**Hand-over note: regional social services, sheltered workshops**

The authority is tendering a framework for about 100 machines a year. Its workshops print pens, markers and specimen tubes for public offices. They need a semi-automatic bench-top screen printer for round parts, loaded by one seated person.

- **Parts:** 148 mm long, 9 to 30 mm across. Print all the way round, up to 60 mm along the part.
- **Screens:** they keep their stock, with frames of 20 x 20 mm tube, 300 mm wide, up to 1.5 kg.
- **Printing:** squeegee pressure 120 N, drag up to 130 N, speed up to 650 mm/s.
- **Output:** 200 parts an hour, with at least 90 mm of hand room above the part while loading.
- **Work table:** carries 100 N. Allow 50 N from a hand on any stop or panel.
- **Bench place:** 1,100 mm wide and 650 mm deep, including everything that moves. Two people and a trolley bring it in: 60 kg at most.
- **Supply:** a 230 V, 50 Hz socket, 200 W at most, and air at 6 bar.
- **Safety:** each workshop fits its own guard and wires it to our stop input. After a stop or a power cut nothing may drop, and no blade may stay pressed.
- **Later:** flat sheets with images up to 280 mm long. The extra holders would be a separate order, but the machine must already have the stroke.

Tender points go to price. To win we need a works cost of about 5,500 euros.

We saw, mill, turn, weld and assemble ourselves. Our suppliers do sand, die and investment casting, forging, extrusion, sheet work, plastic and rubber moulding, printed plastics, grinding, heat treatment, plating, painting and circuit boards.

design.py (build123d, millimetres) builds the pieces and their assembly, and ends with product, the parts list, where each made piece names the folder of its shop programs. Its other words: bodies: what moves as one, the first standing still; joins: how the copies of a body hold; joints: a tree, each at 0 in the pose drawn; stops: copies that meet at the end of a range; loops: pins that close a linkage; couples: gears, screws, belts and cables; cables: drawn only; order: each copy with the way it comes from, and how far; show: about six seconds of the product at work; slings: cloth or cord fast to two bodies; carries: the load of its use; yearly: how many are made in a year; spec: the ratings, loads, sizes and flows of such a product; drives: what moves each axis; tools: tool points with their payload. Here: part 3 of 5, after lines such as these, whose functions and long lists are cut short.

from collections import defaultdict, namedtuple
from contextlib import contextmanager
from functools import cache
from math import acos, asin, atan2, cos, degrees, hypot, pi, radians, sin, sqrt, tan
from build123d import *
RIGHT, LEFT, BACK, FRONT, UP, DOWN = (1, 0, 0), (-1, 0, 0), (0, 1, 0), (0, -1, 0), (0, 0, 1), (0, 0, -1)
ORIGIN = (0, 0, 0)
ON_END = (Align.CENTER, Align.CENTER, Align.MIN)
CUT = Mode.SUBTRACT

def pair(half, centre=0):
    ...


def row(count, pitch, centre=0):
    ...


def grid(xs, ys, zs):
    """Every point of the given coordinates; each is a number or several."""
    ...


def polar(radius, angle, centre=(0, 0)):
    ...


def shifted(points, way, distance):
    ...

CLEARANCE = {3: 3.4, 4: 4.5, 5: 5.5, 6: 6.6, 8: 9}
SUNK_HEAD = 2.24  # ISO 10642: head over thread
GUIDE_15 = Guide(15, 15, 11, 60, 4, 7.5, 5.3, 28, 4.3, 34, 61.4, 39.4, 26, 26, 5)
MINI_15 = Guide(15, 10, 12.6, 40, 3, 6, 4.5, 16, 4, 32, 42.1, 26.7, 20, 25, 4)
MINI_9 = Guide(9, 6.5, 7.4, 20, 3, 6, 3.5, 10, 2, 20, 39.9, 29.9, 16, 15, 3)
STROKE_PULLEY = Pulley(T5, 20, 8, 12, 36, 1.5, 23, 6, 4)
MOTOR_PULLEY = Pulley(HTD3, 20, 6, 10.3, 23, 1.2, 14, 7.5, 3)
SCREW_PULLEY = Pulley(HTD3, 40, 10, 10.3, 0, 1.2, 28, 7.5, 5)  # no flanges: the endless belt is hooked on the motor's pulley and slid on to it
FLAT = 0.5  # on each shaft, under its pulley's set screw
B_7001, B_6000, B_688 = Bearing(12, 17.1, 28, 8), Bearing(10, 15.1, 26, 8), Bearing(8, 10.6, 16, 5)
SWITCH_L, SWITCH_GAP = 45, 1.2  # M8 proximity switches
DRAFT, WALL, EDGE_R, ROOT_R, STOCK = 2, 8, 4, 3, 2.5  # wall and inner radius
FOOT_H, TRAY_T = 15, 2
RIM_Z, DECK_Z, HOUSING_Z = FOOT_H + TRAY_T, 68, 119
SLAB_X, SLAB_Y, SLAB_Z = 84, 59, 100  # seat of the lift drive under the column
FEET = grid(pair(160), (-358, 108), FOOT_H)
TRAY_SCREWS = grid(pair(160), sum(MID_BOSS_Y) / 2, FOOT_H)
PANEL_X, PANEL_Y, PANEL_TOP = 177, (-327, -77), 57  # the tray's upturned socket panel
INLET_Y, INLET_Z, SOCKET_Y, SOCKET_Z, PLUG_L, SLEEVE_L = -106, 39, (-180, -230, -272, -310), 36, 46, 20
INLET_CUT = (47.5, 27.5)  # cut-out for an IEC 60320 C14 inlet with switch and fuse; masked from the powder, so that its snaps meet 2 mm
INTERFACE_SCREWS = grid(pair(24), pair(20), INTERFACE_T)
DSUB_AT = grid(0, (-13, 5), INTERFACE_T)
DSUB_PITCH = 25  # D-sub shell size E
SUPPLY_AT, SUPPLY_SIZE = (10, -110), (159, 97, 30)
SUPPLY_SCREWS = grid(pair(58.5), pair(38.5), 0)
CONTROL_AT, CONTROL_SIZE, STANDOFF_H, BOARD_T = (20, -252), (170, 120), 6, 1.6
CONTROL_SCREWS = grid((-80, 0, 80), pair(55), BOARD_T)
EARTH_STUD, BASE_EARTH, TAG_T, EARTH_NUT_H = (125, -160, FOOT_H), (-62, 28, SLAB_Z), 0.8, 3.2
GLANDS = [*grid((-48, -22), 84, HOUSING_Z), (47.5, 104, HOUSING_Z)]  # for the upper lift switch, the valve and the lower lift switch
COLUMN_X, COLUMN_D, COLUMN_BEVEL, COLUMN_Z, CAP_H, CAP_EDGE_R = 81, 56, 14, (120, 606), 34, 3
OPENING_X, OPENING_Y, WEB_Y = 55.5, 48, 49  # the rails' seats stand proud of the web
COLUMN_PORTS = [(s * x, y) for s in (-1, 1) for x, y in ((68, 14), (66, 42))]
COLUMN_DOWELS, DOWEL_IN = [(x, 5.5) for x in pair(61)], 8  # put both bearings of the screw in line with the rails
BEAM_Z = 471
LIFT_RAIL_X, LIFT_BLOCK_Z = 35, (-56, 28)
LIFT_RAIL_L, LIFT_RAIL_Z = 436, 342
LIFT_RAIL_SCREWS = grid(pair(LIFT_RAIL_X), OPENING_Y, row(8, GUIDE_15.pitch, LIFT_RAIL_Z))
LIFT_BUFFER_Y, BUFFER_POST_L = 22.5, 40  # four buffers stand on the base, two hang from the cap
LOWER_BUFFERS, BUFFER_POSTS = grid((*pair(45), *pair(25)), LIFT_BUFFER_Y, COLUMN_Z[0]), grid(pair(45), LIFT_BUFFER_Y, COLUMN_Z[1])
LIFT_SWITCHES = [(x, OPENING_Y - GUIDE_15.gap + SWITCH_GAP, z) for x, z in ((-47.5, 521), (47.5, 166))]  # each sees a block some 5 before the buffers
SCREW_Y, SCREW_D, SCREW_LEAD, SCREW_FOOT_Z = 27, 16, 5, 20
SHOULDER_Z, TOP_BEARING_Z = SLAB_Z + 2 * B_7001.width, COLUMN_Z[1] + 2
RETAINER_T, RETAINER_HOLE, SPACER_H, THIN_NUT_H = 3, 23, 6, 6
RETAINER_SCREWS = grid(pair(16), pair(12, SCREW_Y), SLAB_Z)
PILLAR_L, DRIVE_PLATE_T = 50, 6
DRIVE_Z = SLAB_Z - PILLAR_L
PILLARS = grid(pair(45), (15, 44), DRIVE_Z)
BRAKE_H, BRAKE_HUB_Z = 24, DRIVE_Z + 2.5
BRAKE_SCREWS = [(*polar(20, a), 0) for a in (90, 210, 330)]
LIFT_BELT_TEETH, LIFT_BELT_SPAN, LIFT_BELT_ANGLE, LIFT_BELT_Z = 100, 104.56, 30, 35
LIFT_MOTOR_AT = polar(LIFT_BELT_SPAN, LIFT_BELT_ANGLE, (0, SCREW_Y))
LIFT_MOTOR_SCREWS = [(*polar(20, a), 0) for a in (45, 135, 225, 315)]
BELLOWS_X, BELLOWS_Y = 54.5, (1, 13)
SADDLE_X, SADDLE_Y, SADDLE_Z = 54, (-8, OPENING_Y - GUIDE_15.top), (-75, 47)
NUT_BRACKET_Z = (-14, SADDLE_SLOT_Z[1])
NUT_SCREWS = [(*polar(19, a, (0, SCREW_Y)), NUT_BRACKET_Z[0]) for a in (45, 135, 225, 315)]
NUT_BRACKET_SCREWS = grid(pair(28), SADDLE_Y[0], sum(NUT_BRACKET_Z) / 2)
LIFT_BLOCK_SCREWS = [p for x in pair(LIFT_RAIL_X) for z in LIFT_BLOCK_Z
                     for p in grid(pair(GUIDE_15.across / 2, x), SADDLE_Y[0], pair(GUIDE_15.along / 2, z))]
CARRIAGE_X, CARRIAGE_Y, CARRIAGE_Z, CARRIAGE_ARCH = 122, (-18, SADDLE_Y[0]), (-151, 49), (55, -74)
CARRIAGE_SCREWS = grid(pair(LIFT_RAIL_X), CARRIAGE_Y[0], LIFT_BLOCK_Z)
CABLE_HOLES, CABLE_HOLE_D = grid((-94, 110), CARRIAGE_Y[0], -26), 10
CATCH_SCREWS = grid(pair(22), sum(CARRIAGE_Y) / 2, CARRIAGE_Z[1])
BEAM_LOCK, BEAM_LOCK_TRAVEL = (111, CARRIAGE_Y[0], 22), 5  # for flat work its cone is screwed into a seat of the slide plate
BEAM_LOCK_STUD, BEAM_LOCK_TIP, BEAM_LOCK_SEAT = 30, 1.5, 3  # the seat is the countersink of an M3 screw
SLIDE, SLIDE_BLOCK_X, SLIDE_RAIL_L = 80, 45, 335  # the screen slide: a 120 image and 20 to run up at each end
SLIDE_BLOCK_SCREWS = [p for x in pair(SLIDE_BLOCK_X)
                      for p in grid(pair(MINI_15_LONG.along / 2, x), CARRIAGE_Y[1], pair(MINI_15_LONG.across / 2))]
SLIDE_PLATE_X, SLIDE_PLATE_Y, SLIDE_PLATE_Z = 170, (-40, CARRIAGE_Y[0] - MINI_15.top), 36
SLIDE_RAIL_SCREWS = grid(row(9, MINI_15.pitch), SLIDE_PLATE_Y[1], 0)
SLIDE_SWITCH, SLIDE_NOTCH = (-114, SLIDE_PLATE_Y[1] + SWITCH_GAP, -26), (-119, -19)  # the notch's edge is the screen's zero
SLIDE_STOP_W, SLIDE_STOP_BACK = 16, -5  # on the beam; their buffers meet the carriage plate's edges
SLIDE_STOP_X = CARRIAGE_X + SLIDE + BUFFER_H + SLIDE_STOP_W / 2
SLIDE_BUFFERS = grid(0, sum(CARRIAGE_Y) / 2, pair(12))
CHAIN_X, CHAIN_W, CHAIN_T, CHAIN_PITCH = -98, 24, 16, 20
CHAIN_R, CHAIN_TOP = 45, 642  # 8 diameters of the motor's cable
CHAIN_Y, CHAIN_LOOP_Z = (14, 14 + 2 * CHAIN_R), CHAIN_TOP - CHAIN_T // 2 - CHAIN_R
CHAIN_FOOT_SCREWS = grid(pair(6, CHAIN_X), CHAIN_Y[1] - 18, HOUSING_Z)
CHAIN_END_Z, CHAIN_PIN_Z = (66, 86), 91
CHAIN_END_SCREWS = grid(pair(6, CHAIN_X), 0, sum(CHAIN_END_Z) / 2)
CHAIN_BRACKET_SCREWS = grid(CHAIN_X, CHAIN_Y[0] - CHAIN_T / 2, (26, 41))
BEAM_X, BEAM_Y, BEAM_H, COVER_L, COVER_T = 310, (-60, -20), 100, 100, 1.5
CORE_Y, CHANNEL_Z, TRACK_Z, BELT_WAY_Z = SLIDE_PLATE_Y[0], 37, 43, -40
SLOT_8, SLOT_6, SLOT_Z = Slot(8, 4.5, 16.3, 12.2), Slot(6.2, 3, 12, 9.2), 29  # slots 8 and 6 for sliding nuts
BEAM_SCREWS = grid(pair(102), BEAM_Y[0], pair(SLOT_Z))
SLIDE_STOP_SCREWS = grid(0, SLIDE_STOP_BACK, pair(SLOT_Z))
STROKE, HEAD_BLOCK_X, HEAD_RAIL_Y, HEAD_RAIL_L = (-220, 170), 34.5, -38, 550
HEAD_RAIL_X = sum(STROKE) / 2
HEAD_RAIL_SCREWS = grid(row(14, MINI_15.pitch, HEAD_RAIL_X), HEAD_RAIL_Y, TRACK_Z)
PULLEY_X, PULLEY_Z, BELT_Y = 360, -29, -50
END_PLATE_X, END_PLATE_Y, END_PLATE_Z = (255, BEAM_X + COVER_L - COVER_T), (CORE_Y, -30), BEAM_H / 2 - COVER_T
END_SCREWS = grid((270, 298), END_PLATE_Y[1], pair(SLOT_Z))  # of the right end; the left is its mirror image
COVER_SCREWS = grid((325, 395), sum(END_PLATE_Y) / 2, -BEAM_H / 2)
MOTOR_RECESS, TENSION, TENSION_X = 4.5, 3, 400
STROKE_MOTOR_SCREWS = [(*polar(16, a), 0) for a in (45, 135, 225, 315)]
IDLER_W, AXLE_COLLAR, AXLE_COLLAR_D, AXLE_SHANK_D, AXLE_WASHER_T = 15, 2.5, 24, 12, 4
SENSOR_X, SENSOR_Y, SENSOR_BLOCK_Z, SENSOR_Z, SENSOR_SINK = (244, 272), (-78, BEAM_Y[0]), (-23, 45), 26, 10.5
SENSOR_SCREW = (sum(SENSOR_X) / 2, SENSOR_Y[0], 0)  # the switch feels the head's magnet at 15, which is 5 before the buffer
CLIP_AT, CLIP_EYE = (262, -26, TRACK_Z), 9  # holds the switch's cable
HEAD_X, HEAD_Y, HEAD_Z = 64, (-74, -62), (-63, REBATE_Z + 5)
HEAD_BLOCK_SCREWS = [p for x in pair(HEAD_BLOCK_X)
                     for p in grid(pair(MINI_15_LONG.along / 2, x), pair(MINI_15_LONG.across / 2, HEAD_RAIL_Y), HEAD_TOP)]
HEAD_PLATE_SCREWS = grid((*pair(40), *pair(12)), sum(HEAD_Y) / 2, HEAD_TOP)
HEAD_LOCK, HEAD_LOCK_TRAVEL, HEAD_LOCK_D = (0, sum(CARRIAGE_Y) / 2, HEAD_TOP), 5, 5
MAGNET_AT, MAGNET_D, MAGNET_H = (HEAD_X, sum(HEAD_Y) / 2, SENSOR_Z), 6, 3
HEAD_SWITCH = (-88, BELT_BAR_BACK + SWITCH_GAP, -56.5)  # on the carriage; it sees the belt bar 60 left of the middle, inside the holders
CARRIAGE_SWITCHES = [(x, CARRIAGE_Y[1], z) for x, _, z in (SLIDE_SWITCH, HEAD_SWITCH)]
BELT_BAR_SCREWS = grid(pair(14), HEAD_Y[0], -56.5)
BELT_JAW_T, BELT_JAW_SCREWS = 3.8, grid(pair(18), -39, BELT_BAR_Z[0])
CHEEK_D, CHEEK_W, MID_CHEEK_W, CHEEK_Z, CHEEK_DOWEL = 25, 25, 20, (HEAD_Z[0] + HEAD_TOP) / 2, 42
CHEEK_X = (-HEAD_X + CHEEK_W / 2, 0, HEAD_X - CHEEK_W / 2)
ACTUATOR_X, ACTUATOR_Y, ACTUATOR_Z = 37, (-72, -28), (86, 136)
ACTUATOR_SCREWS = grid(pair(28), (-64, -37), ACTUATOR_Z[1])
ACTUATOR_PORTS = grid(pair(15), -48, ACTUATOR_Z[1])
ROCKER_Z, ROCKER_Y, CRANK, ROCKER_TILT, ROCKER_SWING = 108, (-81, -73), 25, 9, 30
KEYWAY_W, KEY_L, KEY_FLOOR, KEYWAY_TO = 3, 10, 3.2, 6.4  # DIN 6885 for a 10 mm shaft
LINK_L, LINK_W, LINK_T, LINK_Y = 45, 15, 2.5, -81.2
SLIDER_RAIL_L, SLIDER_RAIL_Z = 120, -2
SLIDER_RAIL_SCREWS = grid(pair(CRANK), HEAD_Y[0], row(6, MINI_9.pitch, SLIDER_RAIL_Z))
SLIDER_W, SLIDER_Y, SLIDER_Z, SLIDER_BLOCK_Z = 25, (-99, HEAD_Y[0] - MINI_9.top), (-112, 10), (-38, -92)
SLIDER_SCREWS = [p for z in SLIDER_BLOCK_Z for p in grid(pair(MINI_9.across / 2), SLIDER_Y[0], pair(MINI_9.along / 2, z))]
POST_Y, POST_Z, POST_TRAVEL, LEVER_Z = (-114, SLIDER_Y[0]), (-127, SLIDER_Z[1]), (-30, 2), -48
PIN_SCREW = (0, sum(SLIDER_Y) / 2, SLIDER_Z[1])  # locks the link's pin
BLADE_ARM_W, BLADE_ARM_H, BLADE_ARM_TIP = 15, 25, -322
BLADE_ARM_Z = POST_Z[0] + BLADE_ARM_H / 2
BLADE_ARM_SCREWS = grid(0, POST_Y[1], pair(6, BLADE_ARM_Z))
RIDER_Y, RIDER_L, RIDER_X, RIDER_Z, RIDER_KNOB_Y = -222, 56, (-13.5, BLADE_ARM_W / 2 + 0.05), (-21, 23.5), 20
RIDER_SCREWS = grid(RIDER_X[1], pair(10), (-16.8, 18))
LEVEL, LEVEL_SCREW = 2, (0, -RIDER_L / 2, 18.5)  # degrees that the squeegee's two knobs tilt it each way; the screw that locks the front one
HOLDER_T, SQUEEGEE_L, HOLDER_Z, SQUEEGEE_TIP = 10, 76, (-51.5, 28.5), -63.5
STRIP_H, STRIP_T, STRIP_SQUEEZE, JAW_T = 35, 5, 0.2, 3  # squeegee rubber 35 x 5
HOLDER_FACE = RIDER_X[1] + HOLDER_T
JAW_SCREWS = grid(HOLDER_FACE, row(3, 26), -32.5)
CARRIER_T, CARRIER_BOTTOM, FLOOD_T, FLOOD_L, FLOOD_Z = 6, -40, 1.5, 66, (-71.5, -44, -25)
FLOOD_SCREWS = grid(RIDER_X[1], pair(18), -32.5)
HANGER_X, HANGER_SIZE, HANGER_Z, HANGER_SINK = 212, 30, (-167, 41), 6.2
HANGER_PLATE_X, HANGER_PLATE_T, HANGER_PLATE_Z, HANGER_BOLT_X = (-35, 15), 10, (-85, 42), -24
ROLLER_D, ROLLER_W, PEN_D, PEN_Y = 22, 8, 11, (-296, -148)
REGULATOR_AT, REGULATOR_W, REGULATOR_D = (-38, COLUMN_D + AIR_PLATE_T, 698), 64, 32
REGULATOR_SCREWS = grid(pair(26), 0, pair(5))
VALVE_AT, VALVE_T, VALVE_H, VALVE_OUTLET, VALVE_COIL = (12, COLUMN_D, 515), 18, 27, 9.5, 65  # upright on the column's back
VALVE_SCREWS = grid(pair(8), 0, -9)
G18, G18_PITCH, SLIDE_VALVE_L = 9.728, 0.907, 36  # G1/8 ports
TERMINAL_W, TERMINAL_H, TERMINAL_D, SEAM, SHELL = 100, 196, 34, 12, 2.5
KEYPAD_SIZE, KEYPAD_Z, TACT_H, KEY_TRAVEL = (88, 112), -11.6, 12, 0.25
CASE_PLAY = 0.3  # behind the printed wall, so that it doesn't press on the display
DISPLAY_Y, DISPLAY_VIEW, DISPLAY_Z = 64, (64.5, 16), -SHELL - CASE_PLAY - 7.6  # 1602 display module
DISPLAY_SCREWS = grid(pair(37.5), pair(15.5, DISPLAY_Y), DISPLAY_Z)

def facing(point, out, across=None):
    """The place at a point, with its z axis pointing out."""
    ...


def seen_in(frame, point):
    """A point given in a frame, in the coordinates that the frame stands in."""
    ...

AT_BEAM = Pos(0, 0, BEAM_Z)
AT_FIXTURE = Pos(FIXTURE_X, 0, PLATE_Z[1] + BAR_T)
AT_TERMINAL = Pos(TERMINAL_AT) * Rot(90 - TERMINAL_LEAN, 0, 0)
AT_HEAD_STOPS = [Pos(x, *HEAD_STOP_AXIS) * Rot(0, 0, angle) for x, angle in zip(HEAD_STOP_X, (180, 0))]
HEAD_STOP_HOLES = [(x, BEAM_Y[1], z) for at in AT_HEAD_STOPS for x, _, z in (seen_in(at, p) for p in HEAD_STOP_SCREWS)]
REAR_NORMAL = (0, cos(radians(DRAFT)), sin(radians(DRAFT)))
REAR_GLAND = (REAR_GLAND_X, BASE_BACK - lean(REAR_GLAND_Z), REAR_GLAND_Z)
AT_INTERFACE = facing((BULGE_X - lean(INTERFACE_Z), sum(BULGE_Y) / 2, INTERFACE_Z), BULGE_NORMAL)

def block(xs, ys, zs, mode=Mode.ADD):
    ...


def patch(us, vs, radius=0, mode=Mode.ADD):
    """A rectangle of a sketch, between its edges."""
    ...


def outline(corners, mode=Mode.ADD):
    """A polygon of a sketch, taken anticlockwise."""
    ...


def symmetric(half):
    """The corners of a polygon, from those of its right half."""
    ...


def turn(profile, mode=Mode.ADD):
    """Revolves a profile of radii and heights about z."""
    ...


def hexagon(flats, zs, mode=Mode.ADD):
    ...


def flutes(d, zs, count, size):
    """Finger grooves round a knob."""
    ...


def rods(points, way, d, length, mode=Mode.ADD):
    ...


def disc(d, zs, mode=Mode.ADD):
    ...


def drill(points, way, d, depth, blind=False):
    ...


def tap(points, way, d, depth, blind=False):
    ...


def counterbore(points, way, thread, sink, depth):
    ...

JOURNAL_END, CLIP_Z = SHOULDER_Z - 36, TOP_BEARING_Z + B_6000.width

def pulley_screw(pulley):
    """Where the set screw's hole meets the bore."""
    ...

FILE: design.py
def make_brake_disc():
    with BuildPart() as rotor:
        disc(34, (2.6, 6.5))
        disc(16, (2.6, 12.5))
        disc(10, (0, 13), CUT)
        block((0, KEYWAY_TO), pair(KEYWAY_W / 2), (0, 13), CUT)
    return rotor.part


@cache
def make_roller():
    r = ROLLER_D / 2
    with BuildPart() as roller:
        turn([(4.55, 0.5), (r - 0.5, 0.5), (r, 1), (r, ROLLER_W - 1), (r - 0.5, ROLLER_W - 0.5), (4.55, ROLLER_W - 0.5)])
    return roller.part


def make_pen():
    r, length = PEN_D / 2, PEN_Y[1] - PEN_Y[0]
    with BuildPart() as pen:
        turn([(0, 0), (3, 0), (3, 8), (r - 1, 8), (r, 10), (r, length - 20), (1, length), (0, length)])
    return pen.part


def make_squeegee():
    edge, xs = SQUEEGEE_TIP, (HOLDER_FACE - STRIP_T, HOLDER_FACE)
    with BuildPart() as strip:
        with BuildSketch(Plane.XZ):
            outline([(sum(xs) / 2, edge), (xs[1], edge + 4), (xs[1], edge + STRIP_H), (xs[0], edge + STRIP_H), (xs[0], edge + 4)])
        extrude(amount=SQUEEGEE_L / 2, both=True)
        drill(JAW_SCREWS, LEFT, CLEARANCE[4], STRIP_T)  # punched for the jaw's screws
    return strip.part


def make_bellows(length, pleats):
    """A flat pleated cover between two adhesive end strips."""
    (y0, y1), skin = BELLOWS_Y, 1.5
    step = (length - 2) / (2 * pleats)
    folds = [(y0 + skin if i % 2 else y1, 1 + i * step) for i in range(2 * pleats + 1)]
    with BuildPart() as cover:
        with BuildSketch(Plane.YZ):
            outline([(y0, 0), (y1, 0), *folds, (y1, length), (y0, length), (y0, length - 1), *[(y - skin, z) for y, z in reversed(folds)], (y0, 1)])
        extrude(amount=BELLOWS_X, both=True)
    return cover.part


def make_chain():
    """Runs up behind, over its loop and down to the bracket on the carriage."""
    (moving, fixed), end = CHAIN_Y, BEAM_Z + CHAIN_END_Z[1] + 0.3
    r, middle, t = CHAIN_R, sum(CHAIN_Y) / 2, CHAIN_T / 2
    straight = [(fixed, z, 0) for z in range(CHAIN_LOOP_Z, HOUSING_Z + CHAIN_PITCH, -CHAIN_PITCH)]
    straight += [(moving, z, 0) for z in range(CHAIN_LOOP_Z, BEAM_Z + CHAIN_END_Z[1], -CHAIN_PITCH)]
    hinges = straight + [(*polar(r, a, (middle, CHAIN_LOOP_Z)), a) for a in row(6, 180 / 7, 90)]

    def band(half):
        with BuildSketch(Plane.YZ.offset(CHAIN_X)) as side:
            with Locations((middle, CHAIN_LOOP_Z)):
                Circle(r + half)
                Circle(r - half, mode=CUT)
            patch((0, 2 * fixed), (0, CHAIN_LOOP_Z), mode=CUT)
            patch(pair(half, fixed), (HOUSING_Z, CHAIN_LOOP_Z))
            patch(pair(half, moving), (end, CHAIN_LOOP_Z))
        return side.sketch

    with BuildPart() as chain:
        extrude(band(t), amount=CHAIN_W / 2, both=True)
        block(pair(CHAIN_W / 2, CHAIN_X), (CHAIN_FOOT_SCREWS[0][1] - 6, fixed), (HOUSING_Z, HOUSING_Z + 3))
        extrude(band(t - 1.5), amount=CHAIN_W / 2 - 2, both=True, mode=CUT)
        places = [Pos(y, z) * Rot(0, 0, a) for y, z, a in hinges]
        with BuildSketch(Plane.YZ.offset(CHAIN_X)):  # gaps between the cross bars
            with Locations(*places):
                Rectangle(CHAIN_T + 4, 9)
        extrude(amount=CHAIN_W / 2 - 2, both=True, mode=CUT)
        with BuildSketch(Plane.YZ.offset(CHAIN_X)):  # notches between the side plates
            with Locations(*places), Locations((-t, 0), (t, 0)):
                Rectangle(6, 3)
        extrude(amount=CHAIN_W / 2, both=True, mode=CUT)
        drill(CHAIN_FOOT_SCREWS, UP, CLEARANCE[4], 3)
        drill([(CHAIN_X - CHAIN_W / 2, moving, BEAM_Z + CHAIN_PIN_Z)], RIGHT, 4.1, CHAIN_W)
    return chain.part


def make_chain_end():
    """The moving end link; its two pins lie in the eyes of the last link."""
    y, t = CHAIN_Y[0], CHAIN_T / 2
    with BuildPart() as link:
        block(pair(CHAIN_W / 2, CHAIN_X), pair(t, y), CHAIN_END_Z)
        block(pair(CHAIN_W / 2 - 2.1, CHAIN_X), pair(4, y), (CHAIN_END_Z[1], CHAIN_PIN_Z + 4))
        rods([(CHAIN_X - CHAIN_W / 2, y, CHAIN_PIN_Z)], RIGHT, 4, CHAIN_W)
        block(pair(CHAIN_W / 2 - 3.6, CHAIN_X), (y - 4, y + t - 1.5), (CHAIN_END_Z[0], CHAIN_PIN_Z + 4), CUT)
        tap(CHAIN_END_SCREWS, BACK, 4, y)
    return link.part


# ================================================================ bought: air
def make_actuator():
    """Twin racks turn a pinion; the caps close the two bores."""
    with BuildPart() as actuator:
        block(pair(ACTUATOR_X), ACTUATOR_Y, ACTUATOR_Z)
        chamfer(actuator.edges().filter_by(Axis.Z), 1.5)
        for z in (ACTUATOR_Z[0] + 6, ACTUATOR_Z[1] - 7):
            block(pair(ACTUATOR_X), (ACTUATOR_Y[0], ACTUATOR_Y[0] + 1), pair(0.5, z), CUT)
        for side in (-1, 1):
            drill(grid(side * ACTUATOR_X, -50, pair(11, ROCKER_Z)), (-side, 0, 0), 18, 1.5)
        counterbore(ACTUATOR_SCREWS, DOWN, 4, 4.5, ACTUATOR_Z[1] - ACTUATOR_Z[0])
        tap(ACTUATOR_PORTS, DOWN, 5, 6)
        drill([(0, ACTUATOR_Y[0], ROCKER_Z)], BACK, 14.06, 30)
    return actuator.part


def make_actuator_shaft():
    with BuildPart() as shaft:
        rods([(0, ROCKER_Y[1], 0)], BACK, 14, ACTUATOR_Y[0] + 30 - ROCKER_Y[1])
        rods([(0, ROCKER_Y[1], 0)], FRONT, 9.99, 7.8)
        block((0, 6.2), (ROCKER_Y[1] - 7, ROCKER_Y[1]), pair(1.5))
        tap([(0, ROCKER_Y[0], 0)], BACK, 4, 12)
    return shaft.part


@cache
def make_fitting(thread, stud, flats):
    """Push-in fitting for 4 mm tube; the tube's end lies at z = 5."""
    with BuildPart() as fitting:
        hexagon(flats, (0, 4.5))
        turn([(0, 17), (4.5, 17), (4.5, 16), (3, 16), (3, 14.5), (4.9, 14.5), (4.9, 0), (thread / 2, 0), (thread / 2, -stud), (0, -stud)])
        disc(4.1, (5, 17), CUT)
        disc(2.5, (-stud, 5), CUT)
    return fitting.part


@cache
def make_throttle():
    """A silencer with a needle screw and its lock nut; each sets the speed of one of the rocker's strokes."""
    with BuildPart() as throttle:
        hexagon(13, (0, 3.5))
        turn([(0, 24), (4, 24), (4, 20), (2, 20), (2, 12), (5.5, 12), (5.5, 0), (G18 / 2, 0), (G18 / 2, -6), (0, -6)])
        hexagon(7, (12, 14.5))
        disc(5, (-6, 5), CUT)
    return throttle.part


VALVE_OUTLETS = grid(pair(VALVE_OUTLET), VALVE_T / 2, VALVE_H / 2)
VALVE_INLET, VALVE_EXHAUSTS = (0, VALVE_T / 2, -VALVE_H / 2), grid(pair(16), VALVE_T / 2, -VALVE_H / 2)


def make_valve():
    """One coil presses the squeegee, the other the flood blade; with neither, springs centre the spool and both sides of the actuator are vented."""
    with BuildPart() as valve:
        block(pair(40), (0, VALVE_T), pair(VALVE_H / 2))
        block(pair(VALVE_COIL), (0.5, VALVE_T - 0.5), pair(12))  # pilots
        for x in pair(VALVE_COIL):
            block(pair(13, x), (0, VALVE_T), pair(VALVE_H / 2))  # coil
            block(pair(11, x), (1, VALVE_T - 1), (-VALVE_H / 2 - 25, 0))  # plug
        rods([(-VALVE_COIL - 21, VALVE_T / 2, 0)], RIGHT, 12, 8)
        rods([(VALVE_COIL + 21, VALVE_T / 2, 0)], LEFT, 12, 8)
        tap(VALVE_OUTLETS, DOWN, G18, 7)
        tap([VALVE_INLET, *VALVE_EXHAUSTS], UP, G18, 7)
        drill(VALVE_SCREWS, BACK, 3.3, VALVE_T)
    return valve.part


REGULATOR_PORTS = grid(pair(REGULATOR_W / 2), REGULATOR_D / 2, 0)


def make_regulator():
    """About the gauge's port, in the face that lies on the air plate."""
    with BuildPart() as regulator:
        block(pair(REGULATOR_W / 2), (0, REGULATOR_D), (-16, 13))
        fillet(regulator.edges().filter_by(Axis.Z), 2)
        with Locations((0, REGULATOR_D / 2, 0)):
            Cylinder(13, 27, align=ON_END)
            Cylinder(9, 45, align=ON_END)
            Cylinder(11, 24, align=(Align.CENTER, Align.CENTER, Align.MAX))
            with Locations((0, 0, 19)):  # ring nut
                Cylinder(18, 7, align=ON_END)
                with PolarLocations(19, 8):
                    Cylinder(3, 7, align=ON_END, mode=CUT)
        tap(REGULATOR_PORTS[:1], RIGHT, G18, 8)
        tap(REGULATOR_PORTS[1:], LEFT, G18, 8)
        tap([ORIGIN], BACK, G18, 9)
        drill(REGULATOR_PORTS[:1], RIGHT, 4, REGULATOR_W)
        drill([ORIGIN], BACK, 2, REGULATOR_D / 2)
        tap(REGULATOR_SCREWS, BACK, 3, 7)
    return regulator.part


def make_regulator_knob():
    with BuildPart() as knob:
        turn([(0, 45), (9, 45), (9, 27), (15, 27), (15, 33), (14.5, 34), (14, 65), (12, 67), (0, 67)])
        flutes(28.5, (38, 67), 12, 3)
    return knob.part


def make_gauge():
    """Its G1/8 stem points to -z."""
    with BuildPart() as gauge:
        hexagon(12, (0, 8))
        turn([(0, -8), (G18 / 2, -8), (G18 / 2, 8), (18, 8), (19.5, 10), (19.5, 34), (18, 34), (18, 31), (0, 31)])
        disc(2, (-8, 6), CUT)
    return gauge.part


def make_gauge_dial():
    with BuildPart() as dial:
        disc(36, (31, 32))
        disc(1.5, (31, 32.8))
        with Locations((0, 0, 32)), PolarLocations(15, 11, start_angle=-45, angular_range=270, endpoint=True):
            Box(3.5, 0.7, 0.6, mode=CUT)
    return dial.part


def make_gauge_needle():
    with BuildPart() as needle:
        with BuildSketch(Plane.XY.offset(32)):
            outline([polar(14, 50), polar(6, 215), polar(6, 245)])
            Circle(2)
            Circle(0.75, mode=CUT)
        extrude(amount=0.8)
    return needle.part


def make_slide_valve():
    with BuildPart() as valve:
        hexagon(14, (0, 5))
        disc(G18, (-7, 5))
        disc(14, (5, SLIDE_VALVE_L))
        disc(4, (-7, SLIDE_VALVE_L), CUT)
        disc(G18, (SLIDE_VALVE_L - 8, SLIDE_VALVE_L), CUT)
    return valve.part


def make_nipple():
    """Plug of a quick coupling, nominal bore 5."""
    with BuildPart() as nipple:
        hexagon(14, (0, 6))
        turn([(2, -7), (G18 / 2, -7), (G18 / 2, 11), (3.5, 12), (3.5, 14), (4.7, 15), (4.7, 17), (3.2, 18), (3.2, 24), (2, 24)])
        disc(4, (-7, 24), CUT)
    return nipple.part


# ================================================================ bought: electrics
SUPPLY_POLES = dict(zip(("L", "N", "PE", "-", "-2", "+", "+2"), row(7, 9.5)))
INLET_TABS = {"L": (-4, 17), "N": (4, 17), "PE": (0, -12)}


def make_supply():
    length, width, height = SUPPLY_SIZE
    with BuildPart() as supply:
        block(pair(length / 2), pair(width / 2), (0, height))
        block((length / 2 - 14, length / 2), pair(width / 2 - 1), (14, height), CUT)  # the terminal strip
        for y in row(8, 9.5):
            block((length / 2 - 14, length / 2 - 2), pair(0.6, y), (14, 20))
        with Locations(*grid(row(12, 10, -8), pair(20), height)):
            Box(4, 32, 1, mode=CUT)
        tap(SUPPLY_SCREWS, UP, 3, 4)
    return supply.part


def make_inlet():
    """The panel's outside is z = 0."""
    length, width = INLET_CUT
    with BuildPart() as inlet:
        with BuildSketch():
            RectangleRounded(31, 51.5, 2)
        extrude(amount=3)
        block(pair(width / 2 - 0.2), pair(length / 2 - 0.2), (-24, 0))
        with BuildSketch(Plane.XZ):
            for side in (-1, 1):  # snaps
                outline([(side * (width / 2 - 0.5), -TRAY_T - 0.05), (side * (width / 2 + 0.6), -TRAY_T - 0.05), (side * (width / 2 - 0.5), -9)])
        extrude(amount=4, both=True)
        with BuildSketch(Plane.XY.offset(3)):
            outline(symmetric([(12.3, -22), (12.3, -10.4), (7.3, -5.4)]))
        extrude(amount=-16.5, mode=CUT)
        with Locations((-7, -15.7, -13.5), (7, -15.7, -13.5), (0, -11.7, -13.5)):
            Box(2, 4, 15, align=ON_END)
        block(pair(12), (-3, 5), (2, 3), CUT)  # fuse drawer
        block(pair(11.5), (-2.5, 4.5), (2, 3))
        with BuildSketch(Plane.XZ.offset(-15)):  # rocker
            outline([(-9, 3), (9, 3), (9, 6.5), (0, 4.5), (-9, 4)])
        extrude(amount=6.3, both=True)
        with Locations(*[(x, y, -24) for x, y in INLET_TABS.values()]):
            Box(0.8, 4.8, 16)
    return inlet.part


@cache
def make_socket():
    """The panel's back lies on z = 0."""
    with BuildPart() as socket:
        turn([(0, -7.5), (8, -7.5), (8, -2.5), (9.5, -2.5), (9.5, 0), (8, 0), (8, 11.5), (6.6, 11.5), (6.6, 2), (0, 2)])
        rods([(*polar(3.8, a), -12) for a in (45, 135, 225, 315)], UP, 1.5, 21)
    return socket.part


@cache
def make_plug():
    """Drawn on its socket."""
    with BuildPart() as plug:
        turn([(8, 5), (9.5, 5), (9.5, 16), (7.5, 17), (7.5, 22), (8.5, 22), (8.5, 34), (6, 39), (6, PLUG_L), (0, PLUG_L), (0, 11.5), (8, 11.5)])
        flutes(19, (5, 16), 16, 1.6)
        block(pair(8), pair(4), (PLUG_L - 6, PLUG_L - 1))  # cable clamp
        disc(7, (PLUG_L - 8, PLUG_L), CUT)
    return plug.part


@cache
def make_plug_sleeve():
    with BuildPart() as sleeve:
        turn([(2.3, -8), (3.55, -8), (3.55, 0), (5, 0), (4, SLEEVE_L), (2.3, SLEEVE_L)])
    return sleeve.part


@cache
def make_dsub():
    with BuildPart() as socket:
        with BuildSketch():
            RectangleRounded(30.8, 12.5, 1)
        extrude(amount=1)
        with BuildSketch(Plane.XY.offset(1)) as shroud:
            outline(symmetric([(7.5, -4), (8.8, 4)]))
            fillet(shroud.vertices(), 2.4)
        extrude(amount=6)
        with BuildSketch():
            RectangleRounded(19, 10.6, 2)
        extrude(amount=-8)
        drill(grid(row(5, 2.77), 1.42, 7) + grid(row(4, 2.77), -1.42, 7), DOWN, 1.2, 4)
        drill(grid(pair(DSUB_PITCH / 2), 0, 1), DOWN, 3.1, 1)
    return socket.part


@cache
def make_jack_post():
    with BuildPart() as post:
        hexagon(4.75, (0, 4.8))
        disc(3, (-5, 0))
        disc(2.85, (1, 4.8), CUT)  # UNC 4-40, for the plug's screws
    return post.part


@cache
def make_gland(ribs=0):
    """ribs: turns of a spiral bend protector, drawn as rings"""
    spiral = [p for z in range(22, 22 + 3 * ribs, 3) for p in ((3.6, z), (3.6, z + 1.2), (5.2, z + 1.2), (5.2, z + 3))]
    top = 22 + 3 * ribs
    with BuildPart() as gland:
        hexagon(15, (0, 3.5))
        turn([(0, -8), (6, -8), (6, 5.5), (8.3, 5.5), (8.3, 16), (6, 22), *spiral, (0, top)])
        disc(5.2, (-8, top), CUT)
    return gland.part


@cache
def make_grommet(hole, bore, wall):
    r = hole / 2
    with BuildPart() as grommet:
        turn([(bore / 2, 1.5), (r + 1.5, 1.5), (r + 1.5, 0), (r + 0.2, 0), (r + 0.2, 1 - wall), (r - 0.5, -wall), (bore / 2, -wall)])
    return grommet.part


@cache
def make_switch():
    """M8 proximity switch; its face is z = 0 and looks down."""
    with BuildPart() as switch:
        disc(8, (0, SWITCH_L))
    return switch.part


def make_switch_plug():
    with BuildPart() as plug:
        turn([(0, SWITCH_L), (4, SWITCH_L), (4, SWITCH_L - 5), (5, SWITCH_L - 5), (5, SWITCH_L + 18), (3.2, SWITCH_L + 24), (3, SWITCH_L + 40), (0, SWITCH_L + 40)])
    return plug.part


def make_display():
    with BuildPart() as display:
        block(pair(40), pair(18, DISPLAY_Y), (DISPLAY_Z - BOARD_T, DISPLAY_Z))
        block(pair(35.6), pair(12.1, DISPLAY_Y), (DISPLAY_Z, -SHELL - CASE_PLAY))
        drill(DISPLAY_SCREWS, DOWN, 2.5, BOARD_T)
    return display.part


@cache
def make_tact_switch():
    with BuildPart() as switch:
        block(pair(3), pair(3), (0, 3.5))
        disc(3.6, (2, 3.5), CUT)
        with Locations(*grid(pair(3.6), pair(2.25), 0)):
            Box(1.8, 0.7, 0.3, align=ON_END)
    return switch.part


@cache
def make_switch_button():
    with BuildPart() as button:
        disc(3.5, (2 + KEY_TRAVEL, TACT_H))
    return button.part


# ================================================================ where each copy sits, and the order in which it goes in
PLACES, BODIES, JOINS, STEPS = defaultdict(list), defaultdict(list), [], [[]]
SCREW_STANDARDS = {"Cap": "ISO4762", "Button": "ISO7380", "Sunk": "ISO10642", "Set": "ISO4026"}
STANDARD_PIECES = {}

class Body:
    """What moves as one, and the frame that its pieces are drawn in."""

    def __init__(self, name, frame=Pos()):
        self.name, self.frame = name, frame

    def within(self, frame, name=None):
        return Body(name or self.name, self.frame * frame)

    def point(self, point):
        return [round(v, 4) for v in seen_in(self.frame, point)]

    def way(self, direction):
        return [round(a - b, 6) for a, b in zip(seen_in(self.frame, direction), seen_in(self.frame, ORIGIN))]

    def place(self, piece, places=(Pos(),)):
        copies = []
        for at in places:
            PLACES[piece].append(self.frame * at)
            copies.append(f"{piece}-{len(PLACES[piece])}")
        BODIES[self.name] += copies
        return copies

    def step(self, copies, way, travel):
        STEPS[-1].append({"put": copies, "from": self.way(way), "travel": travel})
        return copies

    def put(self, piece, way, travel=60, places=(Pos(),)):
        return self.step(self.place(piece, places), way, travel)

    def fit(self, piece, points, out, travel=30, across=None):
        """Puts copies on points, their z axes pointing the way that they come from."""
        return self.put(piece, out, travel, [facing(point, out, across) for point in points])

    def screws(self, kind, d, length, points, out, sink=0):
        name = f"Tapping screw {d}x{length}" if kind == "Tapping" else f"{kind} screw M{d}x{length}"
        STANDARD_PIECES[name] = {"bought": f"TAPPING {d}x{length}" if kind == "Tapping" else f"{SCREW_STANDARDS[kind]} M{d}x{length}"}
        return self.fit(name, shifted(points, out, -sink), out, length + sink + 5)

    def dowels(self, d, length, points, out, into):
        """Presses dowels in, their inner ends on the points."""
        STANDARD_PIECES[f"Dowel {d}x{length}"] = {"bought": f"ISO2338 {d}x{length}"}
        join(self.fit(f"Dowel {d}x{length}", points, out, length + 10), into, "press")

    @contextmanager
    def group(self, name, way, travel):
        """What is put inside is built aside, and then goes in as one."""
        STEPS.append([])
        yield
        steps = STEPS.pop()
        STEPS[-1].append({"group": name, "steps": steps})
        self.step([f"@{name}"], way, travel)


def join(copies, other, how):
    JOINS.extend([copy, other, how] for copy in copies)


def wind(copies, how="wound"):
    STEPS[-1].append({"put": copies, "in_place": how})


def set_screw(body, pulley, at, length):
    body.within(at).screws("Set", pulley.screw, length, shifted([pulley_screw(pulley)], RIGHT, length - FLAT), RIGHT)


frame = Body("frame")
screw = frame.within(Pos(0, SCREW_Y, 0), "lift screw")
lift_rotor = frame.within(Pos(*LIFT_MOTOR_AT, 0), "lift rotor")
carriage, beam, head = (Body(name, AT_BEAM) for name in ("carriage", "beam", "head"))
rocker = head.within(Pos(0, 0, ROCKER_Z) * Rot(0, ROCKER_TILT, 0), "rocker")
fixture, terminal = frame.within(AT_FIXTURE, "fixture"), frame.within(AT_TERMINAL)
SIDES = {"left": -1, "right": 1}
BLADES = {"squeegee": -1, "flood": 1}
LEVEL_KNOBS = {"front": -RIDER_KNOB_Y, "rear": RIDER_KNOB_Y}


def crank_pin(side, tilt=ROCKER_TILT):
    """x and z of a link's upper pin."""
    return polar(side * CRANK, -tilt, (0, ROCKER_Z))


def slider_pin(side, tilt=ROCKER_TILT):
    """z of a link's lower pin."""
    x, z = crank_pin(side, tilt)
    return z - sqrt(LINK_L**2 - (side * CRANK - x) ** 2)


# Screws on what turns or swings (pulleys, brake, rocker, links, belt jaw) and the clamp bushes go in with medium thread locker.
# The threads of the trim wheels and spindles, and the lugs' fingers, are greased.
def assemble_column():
    frame.put("Base", UP)
    for z in (SLAB_Z + B_7001.width, SLAB_Z):
        outer, inner = frame.place("Fixed bearing outer ring", [Pos(0, SCREW_Y, z)]), screw.place("Fixed bearing inner ring", [Pos(0, 0, z)])
        frame.step(outer + inner, DOWN, 110)
        join(outer, "Base-1", "press")  # seats K7 and journals k5 are drawn at their nominal sizes
        join(inner, "Ball screw-1", "press")
    frame.put("Bearing plate", DOWN, 100)
    frame.screws("Button", 4, 12, RETAINER_SCREWS, DOWN, -RETAINER_T)
    frame.fit("Buffer", LOWER_BUFFERS, UP)
    with frame.group("column", UP, 120):
        frame.put("Column", UP)
        for z, way in zip(COLUMN_Z, (DOWN, UP)):
            frame.dowels(5, 2 * DOWEL_IN, shifted([(x, y, z) for x, y in COLUMN_DOWELS], way, -DOWEL_IN), way, "Column-1")
        frame.fit("Lift rail", grid(pair(LIFT_RAIL_X), OPENING_Y, LIFT_RAIL_Z), FRONT, 60, UP)
        frame.screws("Cap", 4, 16, LIFT_RAIL_SCREWS, FRONT, GUIDE_15.sink - GUIDE_15.height)
        for z in LIFT_BLOCK_Z:
            carriage.put("Lift block", UP, 240, [facing(p, FRONT, UP) for p in grid(pair(LIFT_RAIL_X), OPENING_Y, z)])
        frame.fit("Lift switch", LIFT_SWITCHES, BACK)
        frame.fit("Thin nut M8x1", [(x, COLUMN_D, z) for x, _, z in LIFT_SWITCHES], BACK, 45)
        with frame.group("saddle", FRONT, 70):
            frame.step(screw.place("Ball screw") + carriage.place("Ball nut", [Pos(0, SCREW_Y, NUT_BRACKET_Z[0])]), UP, 60)
            carriage.put("Nut bracket", UP, 180)
            carriage.screws("Cap", 5, 20, NUT_SCREWS, DOWN, -10)
            carriage.put("Saddle", FRONT)
            carriage.screws("Cap", 5, 20, NUT_BRACKET_SCREWS, FRONT, 5.5)
        carriage.screws("Cap", 4, 25, LIFT_BLOCK_SCREWS, FRONT, 7.5)
    frame.screws("Cap", 8, 40, [(x, y, SLAB_Z) for x, y in COLUMN_PORTS], DOWN)
    screw.put("Bearing spacer", DOWN, 100, [Pos(0, 0, SLAB_Z - SPACER_H)])
    for z in (SLAB_Z - SPACER_H, SLAB_Z - SPACER_H - THIN_NUT_H):  # the second locks the first
        screw.fit("Thin nut M12x1", [(0, 0, z)], DOWN, 90)
    join(screw.put("Shaft key", RIGHT, 10), "Ball screw-1", "press")
    with frame.group("lift drive", DOWN, 110):
        frame.put("Drive plate", UP)
        frame.step(frame.place("Brake", [Pos(0, SCREW_Y, DRIVE_Z)]) + screw.place("Brake disc", [Pos(0, 0, DRIVE_Z)]), UP, 40)
        frame.screws("Cap", 3, 30, [(x, SCREW_Y + y, DRIVE_Z + BRAKE_H) for x, y, _ in BRAKE_SCREWS], UP)
        motor = frame.within(Pos(*LIFT_MOTOR_AT, DRIVE_Z))
        frame.step(motor.place("Lift motor") + lift_rotor.place("Lift motor shaft", [Pos(0, 0, DRIVE_Z)]), UP, 50)
        motor.screws("Cap", 4, 12, LIFT_MOTOR_SCREWS, DOWN, -DRIVE_PLATE_T)
        frame.fit("Pillar", PILLARS, UP)
    frame.screws("Sunk", 6, 70, PILLARS, DOWN, -DRIVE_PLATE_T)
    for body, name, pulley, length in ((screw, "Screw pulley", SCREW_PULLEY, 8), (lift_rotor, "Motor pulley", MOTOR_PULLEY, 4)):
        at = Pos(0, 0, LIFT_BELT_Z) * Rot(0, 0, -90)
        body.put(name, DOWN, 40, [at])
        set_screw(body, pulley, at, length)
    wind(frame.place("Lift belt", [Pos(*LIFT_MOTOR_AT, LIFT_BELT_Z) * Rot(0, 0, LIFT_BELT_ANGLE + 180)]))
    top = Pos(0, 0, TOP_BEARING_Z)
    frame.step(frame.place("Top bearing outer ring", [Pos(0, SCREW_Y, 0) * top]) + screw.place("Top bearing inner ring", [top]), UP, 30)
    join(["Top bearing inner ring-1"], "Ball screw-1", "press")
    join(screw.fit("Circlip 10", [(0, 0, CLIP_Z)], UP), "Ball screw-1", "snap")
    with frame.group("cap", UP, 70):
        frame.put("Column cap", UP)
        frame.fit("Buffer post", BUFFER_POSTS, DOWN)
        frame.fit("Buffer", shifted(BUFFER_POSTS, DOWN, BUFFER_POST_L), DOWN)
        join(frame.fit("Hole plug", [(0, SCREW_Y, COLUMN_Z[1] + CAP_H)], UP), "Column cap-1", "press")
    frame.screws("Cap", 8, 40, [(x, y, COLUMN_Z[1] + CAP_H) for x, y in COLUMN_PORTS], UP, 14)
    for name, z, end in (("Lower bellows", COLUMN_Z[0], "Base-1"), ("Upper bellows", BEAM_Z + SADDLE_Z[1], "Column cap-1")):
        join([end, "Saddle-1"], frame.put(name, FRONT, 40, [Pos(0, 0, z)])[0], "glue")


def assemble_base():
    join(frame.fit("Grommet", [(CHAIN_X, CHAIN_Y[1], HOUSING_Z - WALL)], DOWN, 110), "Base-1", "press")
    frame.fit("Earth tag", [BASE_EARTH], DOWN, 100)
    frame.screws("Button", 4, 8, [BASE_EARTH], DOWN, -TAG_T)
    frame.fit("Cable gland", GLANDS, UP)
    frame.fit("Cable gland", [REAR_GLAND], REAR_NORMAL)
    interface = frame.within(AT_INTERFACE)
    with interface.group("interface", UP, 30):
        interface.put("Interface plate", UP)
        interface.fit("Interface socket", DSUB_AT, UP)
        interface.fit("Jack post", [p for _, y, z in DSUB_AT for p in grid(pair(DSUB_PITCH / 2), y, z + 1)], UP, across=BACK)
    interface.screws("Button", 4, 10, INTERFACE_SCREWS, UP)
    with frame.group("tray", DOWN, 60):
        frame.put("Tray", UP)
        board = frame.within(Pos(*CONTROL_AT, FOOT_H + TRAY_T + STANDOFF_H))
        standoffs = [Pos(x, y, -TRAY_T - STANDOFF_H) for x, y, _ in CONTROL_SCREWS]
        join(board.put("Standoff", DOWN, 20, standoffs) + frame.put("Earth stud", DOWN, 20, [Pos(EARTH_STUD)]), "Tray-1", "press")
        for z in (TRAY_T, TRAY_T + TAG_T + EARTH_NUT_H):  # the inlet's earth has the first nut to itself
            frame.fit("Earth tag", shifted([EARTH_STUD], UP, z), UP)
            frame.fit("Nut M4", shifted([EARTH_STUD], UP, z + TAG_T), UP)
        frame.put("Socket", LEFT, 30, [facing(p, RIGHT) for p in grid(PANEL_X - TRAY_T, SOCKET_Y, SOCKET_Z)])
        frame.fit("Socket nut", grid(PANEL_X, SOCKET_Y, SOCKET_Z), RIGHT)
        join(frame.fit("Mains inlet", [(PANEL_X, INLET_Y, INLET_Z)], RIGHT, 50, UP), "Tray-1", "snap")
        supply = frame.within(Pos(*SUPPLY_AT, RIM_Z))
        supply.put("Power supply", UP)
        supply.screws("Button", 3, 5, SUPPLY_SCREWS, DOWN, -TRAY_T)
        board.put("Control board", UP)
        board.screws("Button", 3, 6, CONTROL_SCREWS, UP)
    frame.screws("Button", 4, 10, TRAY_SCREWS, DOWN)
    frame.fit("Foot", FEET, DOWN, 40)
    for y in SOCKET_Y[:2]:
        plug = frame.fit("Plug", [(PANEL_X - TRAY_T, y, SOCKET_Z)], RIGHT)[0]
        join(frame.fit("Plug sleeve", [(PANEL_X - TRAY_T + PLUG_L, y, SOCKET_Z)], RIGHT), plug, "clamp")


def assemble_carriage():
    with carriage.group("carriage", FRONT, 60):
        carriage.put("Carriage plate", FRONT)
        carriage.put("Slide block", FRONT, 30, [facing(p, BACK) for p in grid(pair(SLIDE_BLOCK_X), SLIDE_PLATE_Y[1], 0)])
        carriage.screws("Cap", 3, 8, SLIDE_BLOCK_SCREWS, BACK, 5.5)
        join(carriage.fit("Small grommet", [(x, CARRIAGE_Y[1], z) for x, _, z in CABLE_HOLES], BACK), "Carriage plate-1", "press")
        carriage.put("Chain bracket", BACK)
        carriage.screws("Cap", 5, 20, CHAIN_BRACKET_SCREWS, BACK)
        carriage.put("Catch", UP)
        carriage.screws("Cap", 3, 12, CATCH_SCREWS, UP, 3.5)
        carriage.fit("Clamp bush", [BEAM_LOCK], FRONT)
        tip = SLIDE_PLATE_Y[1] - (SUNK_HEAD * BEAM_LOCK_SEAT - BEAM_LOCK_TIP) / 2 + BEAM_LOCK_TRAVEL
        carriage.within(Pos(), "beam lock").fit("Beam lock knob", [(BEAM_LOCK[0], tip + BEAM_LOCK_STUD, BEAM_LOCK[2])], BACK, 40)
        carriage.fit("Slide switch", [SLIDE_SWITCH], BACK, 50)
        carriage.fit("Head switch", [HEAD_SWITCH], BACK, 50)
        carriage.fit("Thin nut M8x1", CARRIAGE_SWITCHES, BACK, 45, UP)
    carriage.screws("Sunk", 6, 20, CARRIAGE_SCREWS, FRONT)
    carriage.put("Chain end", UP, 40)
    carriage.screws("Sunk", 4, 10, CHAIN_END_SCREWS, FRONT)
    wind(frame.place("Cable chain"), "threaded")
    frame.screws("Button", 4, 10, CHAIN_FOOT_SCREWS, UP, -3)
    with beam.group("screen slide", RIGHT, 300):
        beam.put("Slide plate", FRONT)
        beam.fit("Slide rail", [(0, SLIDE_PLATE_Y[1], 0)], BACK)
        beam.screws("Cap", 3, 10, SLIDE_RAIL_SCREWS, BACK, MINI_15.sink - MINI_15.height)


def hanger_body(name):
    return beam.within(Pos(SIDES[name] * HANGER_X, 0, 0), f"{name} hanger")


def assemble_beam():
    drive = beam.within(facing((-PULLEY_X, END_PLATE_Y[1], PULLEY_Z), BACK))
    axle = beam.within(facing((PULLEY_X, CORE_Y, PULLEY_Z), FRONT))
    rotor, idler = drive.within(Pos(), "stroke rotor"), axle.within(Pos(), "idler")
    with beam.group("beam", FRONT, 170):
        beam.put("Beam", FRONT)
        for name, side in SIDES.items():
            nuts = grid(side * HANGER_BOLT_X / 2, BEAM_Y[0] + SLOT_8.lip, pair(SLOT_Z))
            hanger_body(name).put("Slot nut M6", (side, 0, 0), 150, [facing(p, FRONT) for p in nuts])
        beam.put("Slot nut M5", RIGHT, 80, [facing((SENSOR_SCREW[0], BEAM_Y[0] + SLOT_6.lip, 0), FRONT)])
        beam.fit("Head rail", [(HEAD_RAIL_X, HEAD_RAIL_Y, TRACK_Z)], UP)
        beam.screws("Cap", 3, 10, HEAD_RAIL_SCREWS, UP, MINI_15.sink - MINI_15.height)
        for x in pair(HEAD_BLOCK_X):
            head.put("Head block", RIGHT, 380, [Pos(x, HEAD_RAIL_Y, TRACK_Z)])
        join(beam.fit("Cable clip", [CLIP_AT], UP), "Beam-1", "glue")
        for name, at in zip(SIDES, AT_HEAD_STOPS):
            stop = beam.within(at)
            with stop.group(f"{name} head stop", DOWN, 30):
                stop.put("Head stop", UP)
                stop.fit("Buffer", [ORIGIN], LEFT)
        beam.screws("Button", 4, 12, HEAD_STOP_HOLES, BACK)
        for name, side in SIDES.items():
            stop = beam.within(Pos(side * SLIDE_STOP_X, 0, 0))
            stop.put("Slide stop", BACK)
            stop.screws("Cap", 5, 35, SLIDE_STOP_SCREWS, BACK, 7)
            stop.fit("Buffer", shifted(SLIDE_BUFFERS, RIGHT, -side * SLIDE_STOP_W / 2), (-side, 0, 0))
        with beam.group("motor end", BACK, 50):
            beam.put("Motor plate", FRONT)
            drive.step(drive.place("Stroke motor") + rotor.place("Stroke motor shaft", [Rot(0, 0, 180)]), UP, 40)
            drive.screws("Cap", 4, 12, STROKE_MOTOR_SCREWS, DOWN, CORE_Y + MOTOR_RECESS - END_PLATE_Y[1])
            at = Pos(0, 0, BELT_Y - END_PLATE_Y[1]) * Rot(0, 0, 90) * Rot(180, 0, 0)
            rotor.put("Stroke pulley", DOWN, 40, [at])
            set_screw(rotor, STROKE_PULLEY, at, 6)
        with beam.group("idler end", BACK, 50):
            beam.put("Idler plate", FRONT)
            axle.put("Idler axle", UP, 40)
            axle.fit("Large washer M8", [(0, 0, CORE_Y - END_PLATE_Y[1])], DOWN)
            axle.fit("Nut M8", [(0, 0, CORE_Y - END_PLATE_Y[1] - AXLE_WASHER_T)], DOWN)
            beam.screws("Cap", 4, 45, [(TENSION_X, sum(END_PLATE_Y) / 2, PULLEY_Z)], RIGHT)
            with axle.group("idler", UP, 30):
                idler.put("Idler", UP, 30, [Pos(0, 0, AXLE_COLLAR + IDLER_W / 2)])
                for way, z in ((DOWN, AXLE_COLLAR), (UP, AXLE_COLLAR + IDLER_W - B_688.width)):
                    outer, inner = idler.place("Idler bearing outer ring", [Pos(0, 0, z)]), axle.place("Idler bearing inner ring", [Pos(0, 0, z)])
                    axle.step(outer + inner, way, 20)
                    join(outer, "Idler-1", "press")
                    join(inner, "Idler axle-1", "press")
            join(axle.fit("Circlip 8", [(0, 0, AXLE_COLLAR + IDLER_W)], UP), "Idler axle-1", "snap")
        beam.screws("Cap", 5, 16, [(side * x, y, z) for side in (-1, 1) for x, y, z in END_SCREWS], BACK)
    beam.screws("Cap", 6, 14, BEAM_SCREWS, FRONT, SLOT_8.depth)
    with beam.group("stroke switch", FRONT, 40):
        beam.put("Sensor block", FRONT)
        nose = [(SENSOR_X[0] + 0.5, sum(SENSOR_Y) / 2, SENSOR_Z)]
        beam.fit("Stroke switch", nose, RIGHT, 60)
        beam.fit("Thin nut M8x1", [(SENSOR_X[1], sum(SENSOR_Y) / 2, SENSOR_Z)], RIGHT, 30, UP)
        beam.fit("Switch plug", nose, RIGHT)
    beam.screws("Cap", 5, 16, [SENSOR_SCREW], FRONT, SENSOR_SINK)


def assemble_blade(name):
    side = BLADES[name]
    x, z = crank_pin(side)
    slider = head.within(Pos(side * CRANK, 0, slider_pin(side)), f"{name} slider")
    post = slider.within(Pos(), f"{name} post")
    rider = post.within(Pos(0, RIDER_Y, BLADE_ARM_Z) * Rot(0, 0, 90 + side * 90), f"{name} rider")
    with head.group(f"{name} slider", FRONT, 50):
        copy = slider.put("Slider", FRONT)[0]
        slider.dowels(6, 16, [(0, LINK_Y - 16, 0)], BACK, copy)
        slider.screws("Button", 5, 8, [(*PIN_SCREW[:2], 3 + 8)], UP)
        head.within(Pos(x, 0, z) * Rot(0, degrees(asin((x - side * CRANK) / LINK_L)), 0), f"{name} link").put("Link", BACK, 20)
    slider.screws("Cap", 3, 12, SLIDER_SCREWS, FRONT, 5.5)
    rocker.fit("Shoulder screw", [(side * CRANK, ROCKER_Y[0], 0)], FRONT)
    with head.group(f"{name} post", FRONT, 40):
        post.put("Post", FRONT)
        post.put("Blade arm", FRONT)
        post.screws("Cap", 5, 20, BLADE_ARM_SCREWS, BACK, 5.5)
    slider.fit("Washer M6", [(0, POST_Y[0], LEVER_Z)], FRONT)
    slider.fit("Clamping lever", [(0, POST_Y[0] - 1.6, LEVER_Z)], FRONT, 40, UP)
    with head.group(f"{name} rider", FRONT, 150):
        rider.put("Squeegee rider" if side < 0 else "Rider", UP)
        if side < 0:
            rider.put("Squeegee holder", RIGHT)
            rider.screws("Cap", 4, 12, RIDER_SCREWS, RIGHT, 4.5 - HOLDER_T)
            rider.put("Squeegee", RIGHT)
            rider.put("Squeegee jaw", RIGHT)
            rider.screws("Button", 4, 12, JAW_SCREWS, RIGHT, -JAW_T)
        else:
            rider.put("Flood carrier", RIGHT)
            rider.screws("Button", 4, 12, RIDER_SCREWS, RIGHT, -CARRIER_T)
            rider.put("Flood blade", LEFT)
            rider.screws("Button", 4, 8, FLOOD_SCREWS, LEFT, -FLOOD_T)
    if side < 0:
        for end, y in LEVEL_KNOBS.items():
            rider.within(Pos(), f"{end} level knob").fit("Rider knob", [(0, y, BLADE_ARM_H / 2 + 16)], UP)
        rider.screws("Button", 4, 6, [(0, -RIDER_KNOB_Y - 2.5 - 6, LEVEL_SCREW[2])], FRONT)
    else:
        rider.fit("Rider knob", [(0, 0, BLADE_ARM_H / 2 + 16)], UP)


def assemble_head():
    with head.group("head", UP, 140):
        head.put("Head plate", FRONT)
        head.fit("Slider rail", grid(pair(CRANK), HEAD_Y[0], SLIDER_RAIL_Z), FRONT, 30, UP)
        head.screws("Cap", 3, 8, SLIDER_RAIL_SCREWS, FRONT, MINI_9.sink - MINI_9.height)
        for name, side in BLADES.items():
            for z in SLIDER_BLOCK_Z:
                at = facing((side * CRANK, HEAD_Y[0], slider_pin(side) + z), FRONT, UP)
                head.within(Pos(), f"{name} slider").put("Slider block", DOWN, 140, [at])
        head.dowels(4, 20, grid(CHEEK_X, HEAD_Y[0] + 10, pair(CHEEK_DOWEL, CHEEK_Z)), FRONT, "Head plate-1")
        head.put("Middle cheek", FRONT, 30)
        head.screws("Cap", 6, 16, [(CHEEK_X[1], HEAD_Y[1], CHEEK_Z)], BACK, 6.5)
        join(head.fit("Magnet", shifted([MAGNET_AT], LEFT, MAGNET_H), RIGHT), "Head plate-1", "glue")
        head.put("Head saddle", UP)
        head.screws("Cap", 5, 20, HEAD_PLATE_SCREWS, UP, 5.5)
    head.screws("Cap", 3, 8, HEAD_BLOCK_SCREWS, UP, 3.5)
    with head.group("belt clamp", DOWN, 40):
        head.put("Belt bar", UP)
        head.put("Belt jaw", UP)
        head.screws("Cap", 3, 20, BELT_JAW_SCREWS, DOWN)
    head.screws("Cap", 4, 16, BELT_BAR_SCREWS, FRONT, 4.5)
    # An open length, threaded through the beam, whose two ends meet in the jaw; drawn as one loop
    wind(beam.place("Stroke belt", [facing((-PULLEY_X, BELT_Y, PULLEY_Z), FRONT)]), "threaded")
    for name, side in SIDES.items():
        beam.put(f"{name.title()} cover", (side, 0, 0), 110)
        beam.screws("Button", 3, 8, [(side * x, y, z) for x, y, z in COVER_SCREWS], DOWN)
    head.step(head.place("Head lock", [Pos(HEAD_LOCK)]) + head.within(Pos(HEAD_LOCK), "head lock pin").place("Head lock pin"), UP, 30)
    head.put("Cheek", FRONT, 30, [Pos(x, 0, 0) for x in CHEEK_X[::2]])
    head.screws("Cap", 6, 25, grid(CHEEK_X[::2], HEAD_Y[0] - CHEEK_D, CHEEK_Z), FRONT, 8)
    head.put("Riser", UP)
    head.step(head.place("Rotary actuator") + rocker.place("Actuator shaft"), UP, 60)
    head.screws("Cap", 4, 70, ACTUATOR_SCREWS, UP, 4.5)
    head.fit("Fitting M5", ACTUATOR_PORTS, UP)
    rocker.put("Rocker", FRONT, 30)
    rocker.fit("Large washer M4", [(0, ROCKER_Y[0], 0)], FRONT)
    rocker.screws("Cap", 4, 10, [(0, ROCKER_Y[0] - 1, 0)], FRONT)
    for name in BLADES:
        assemble_blade(name)
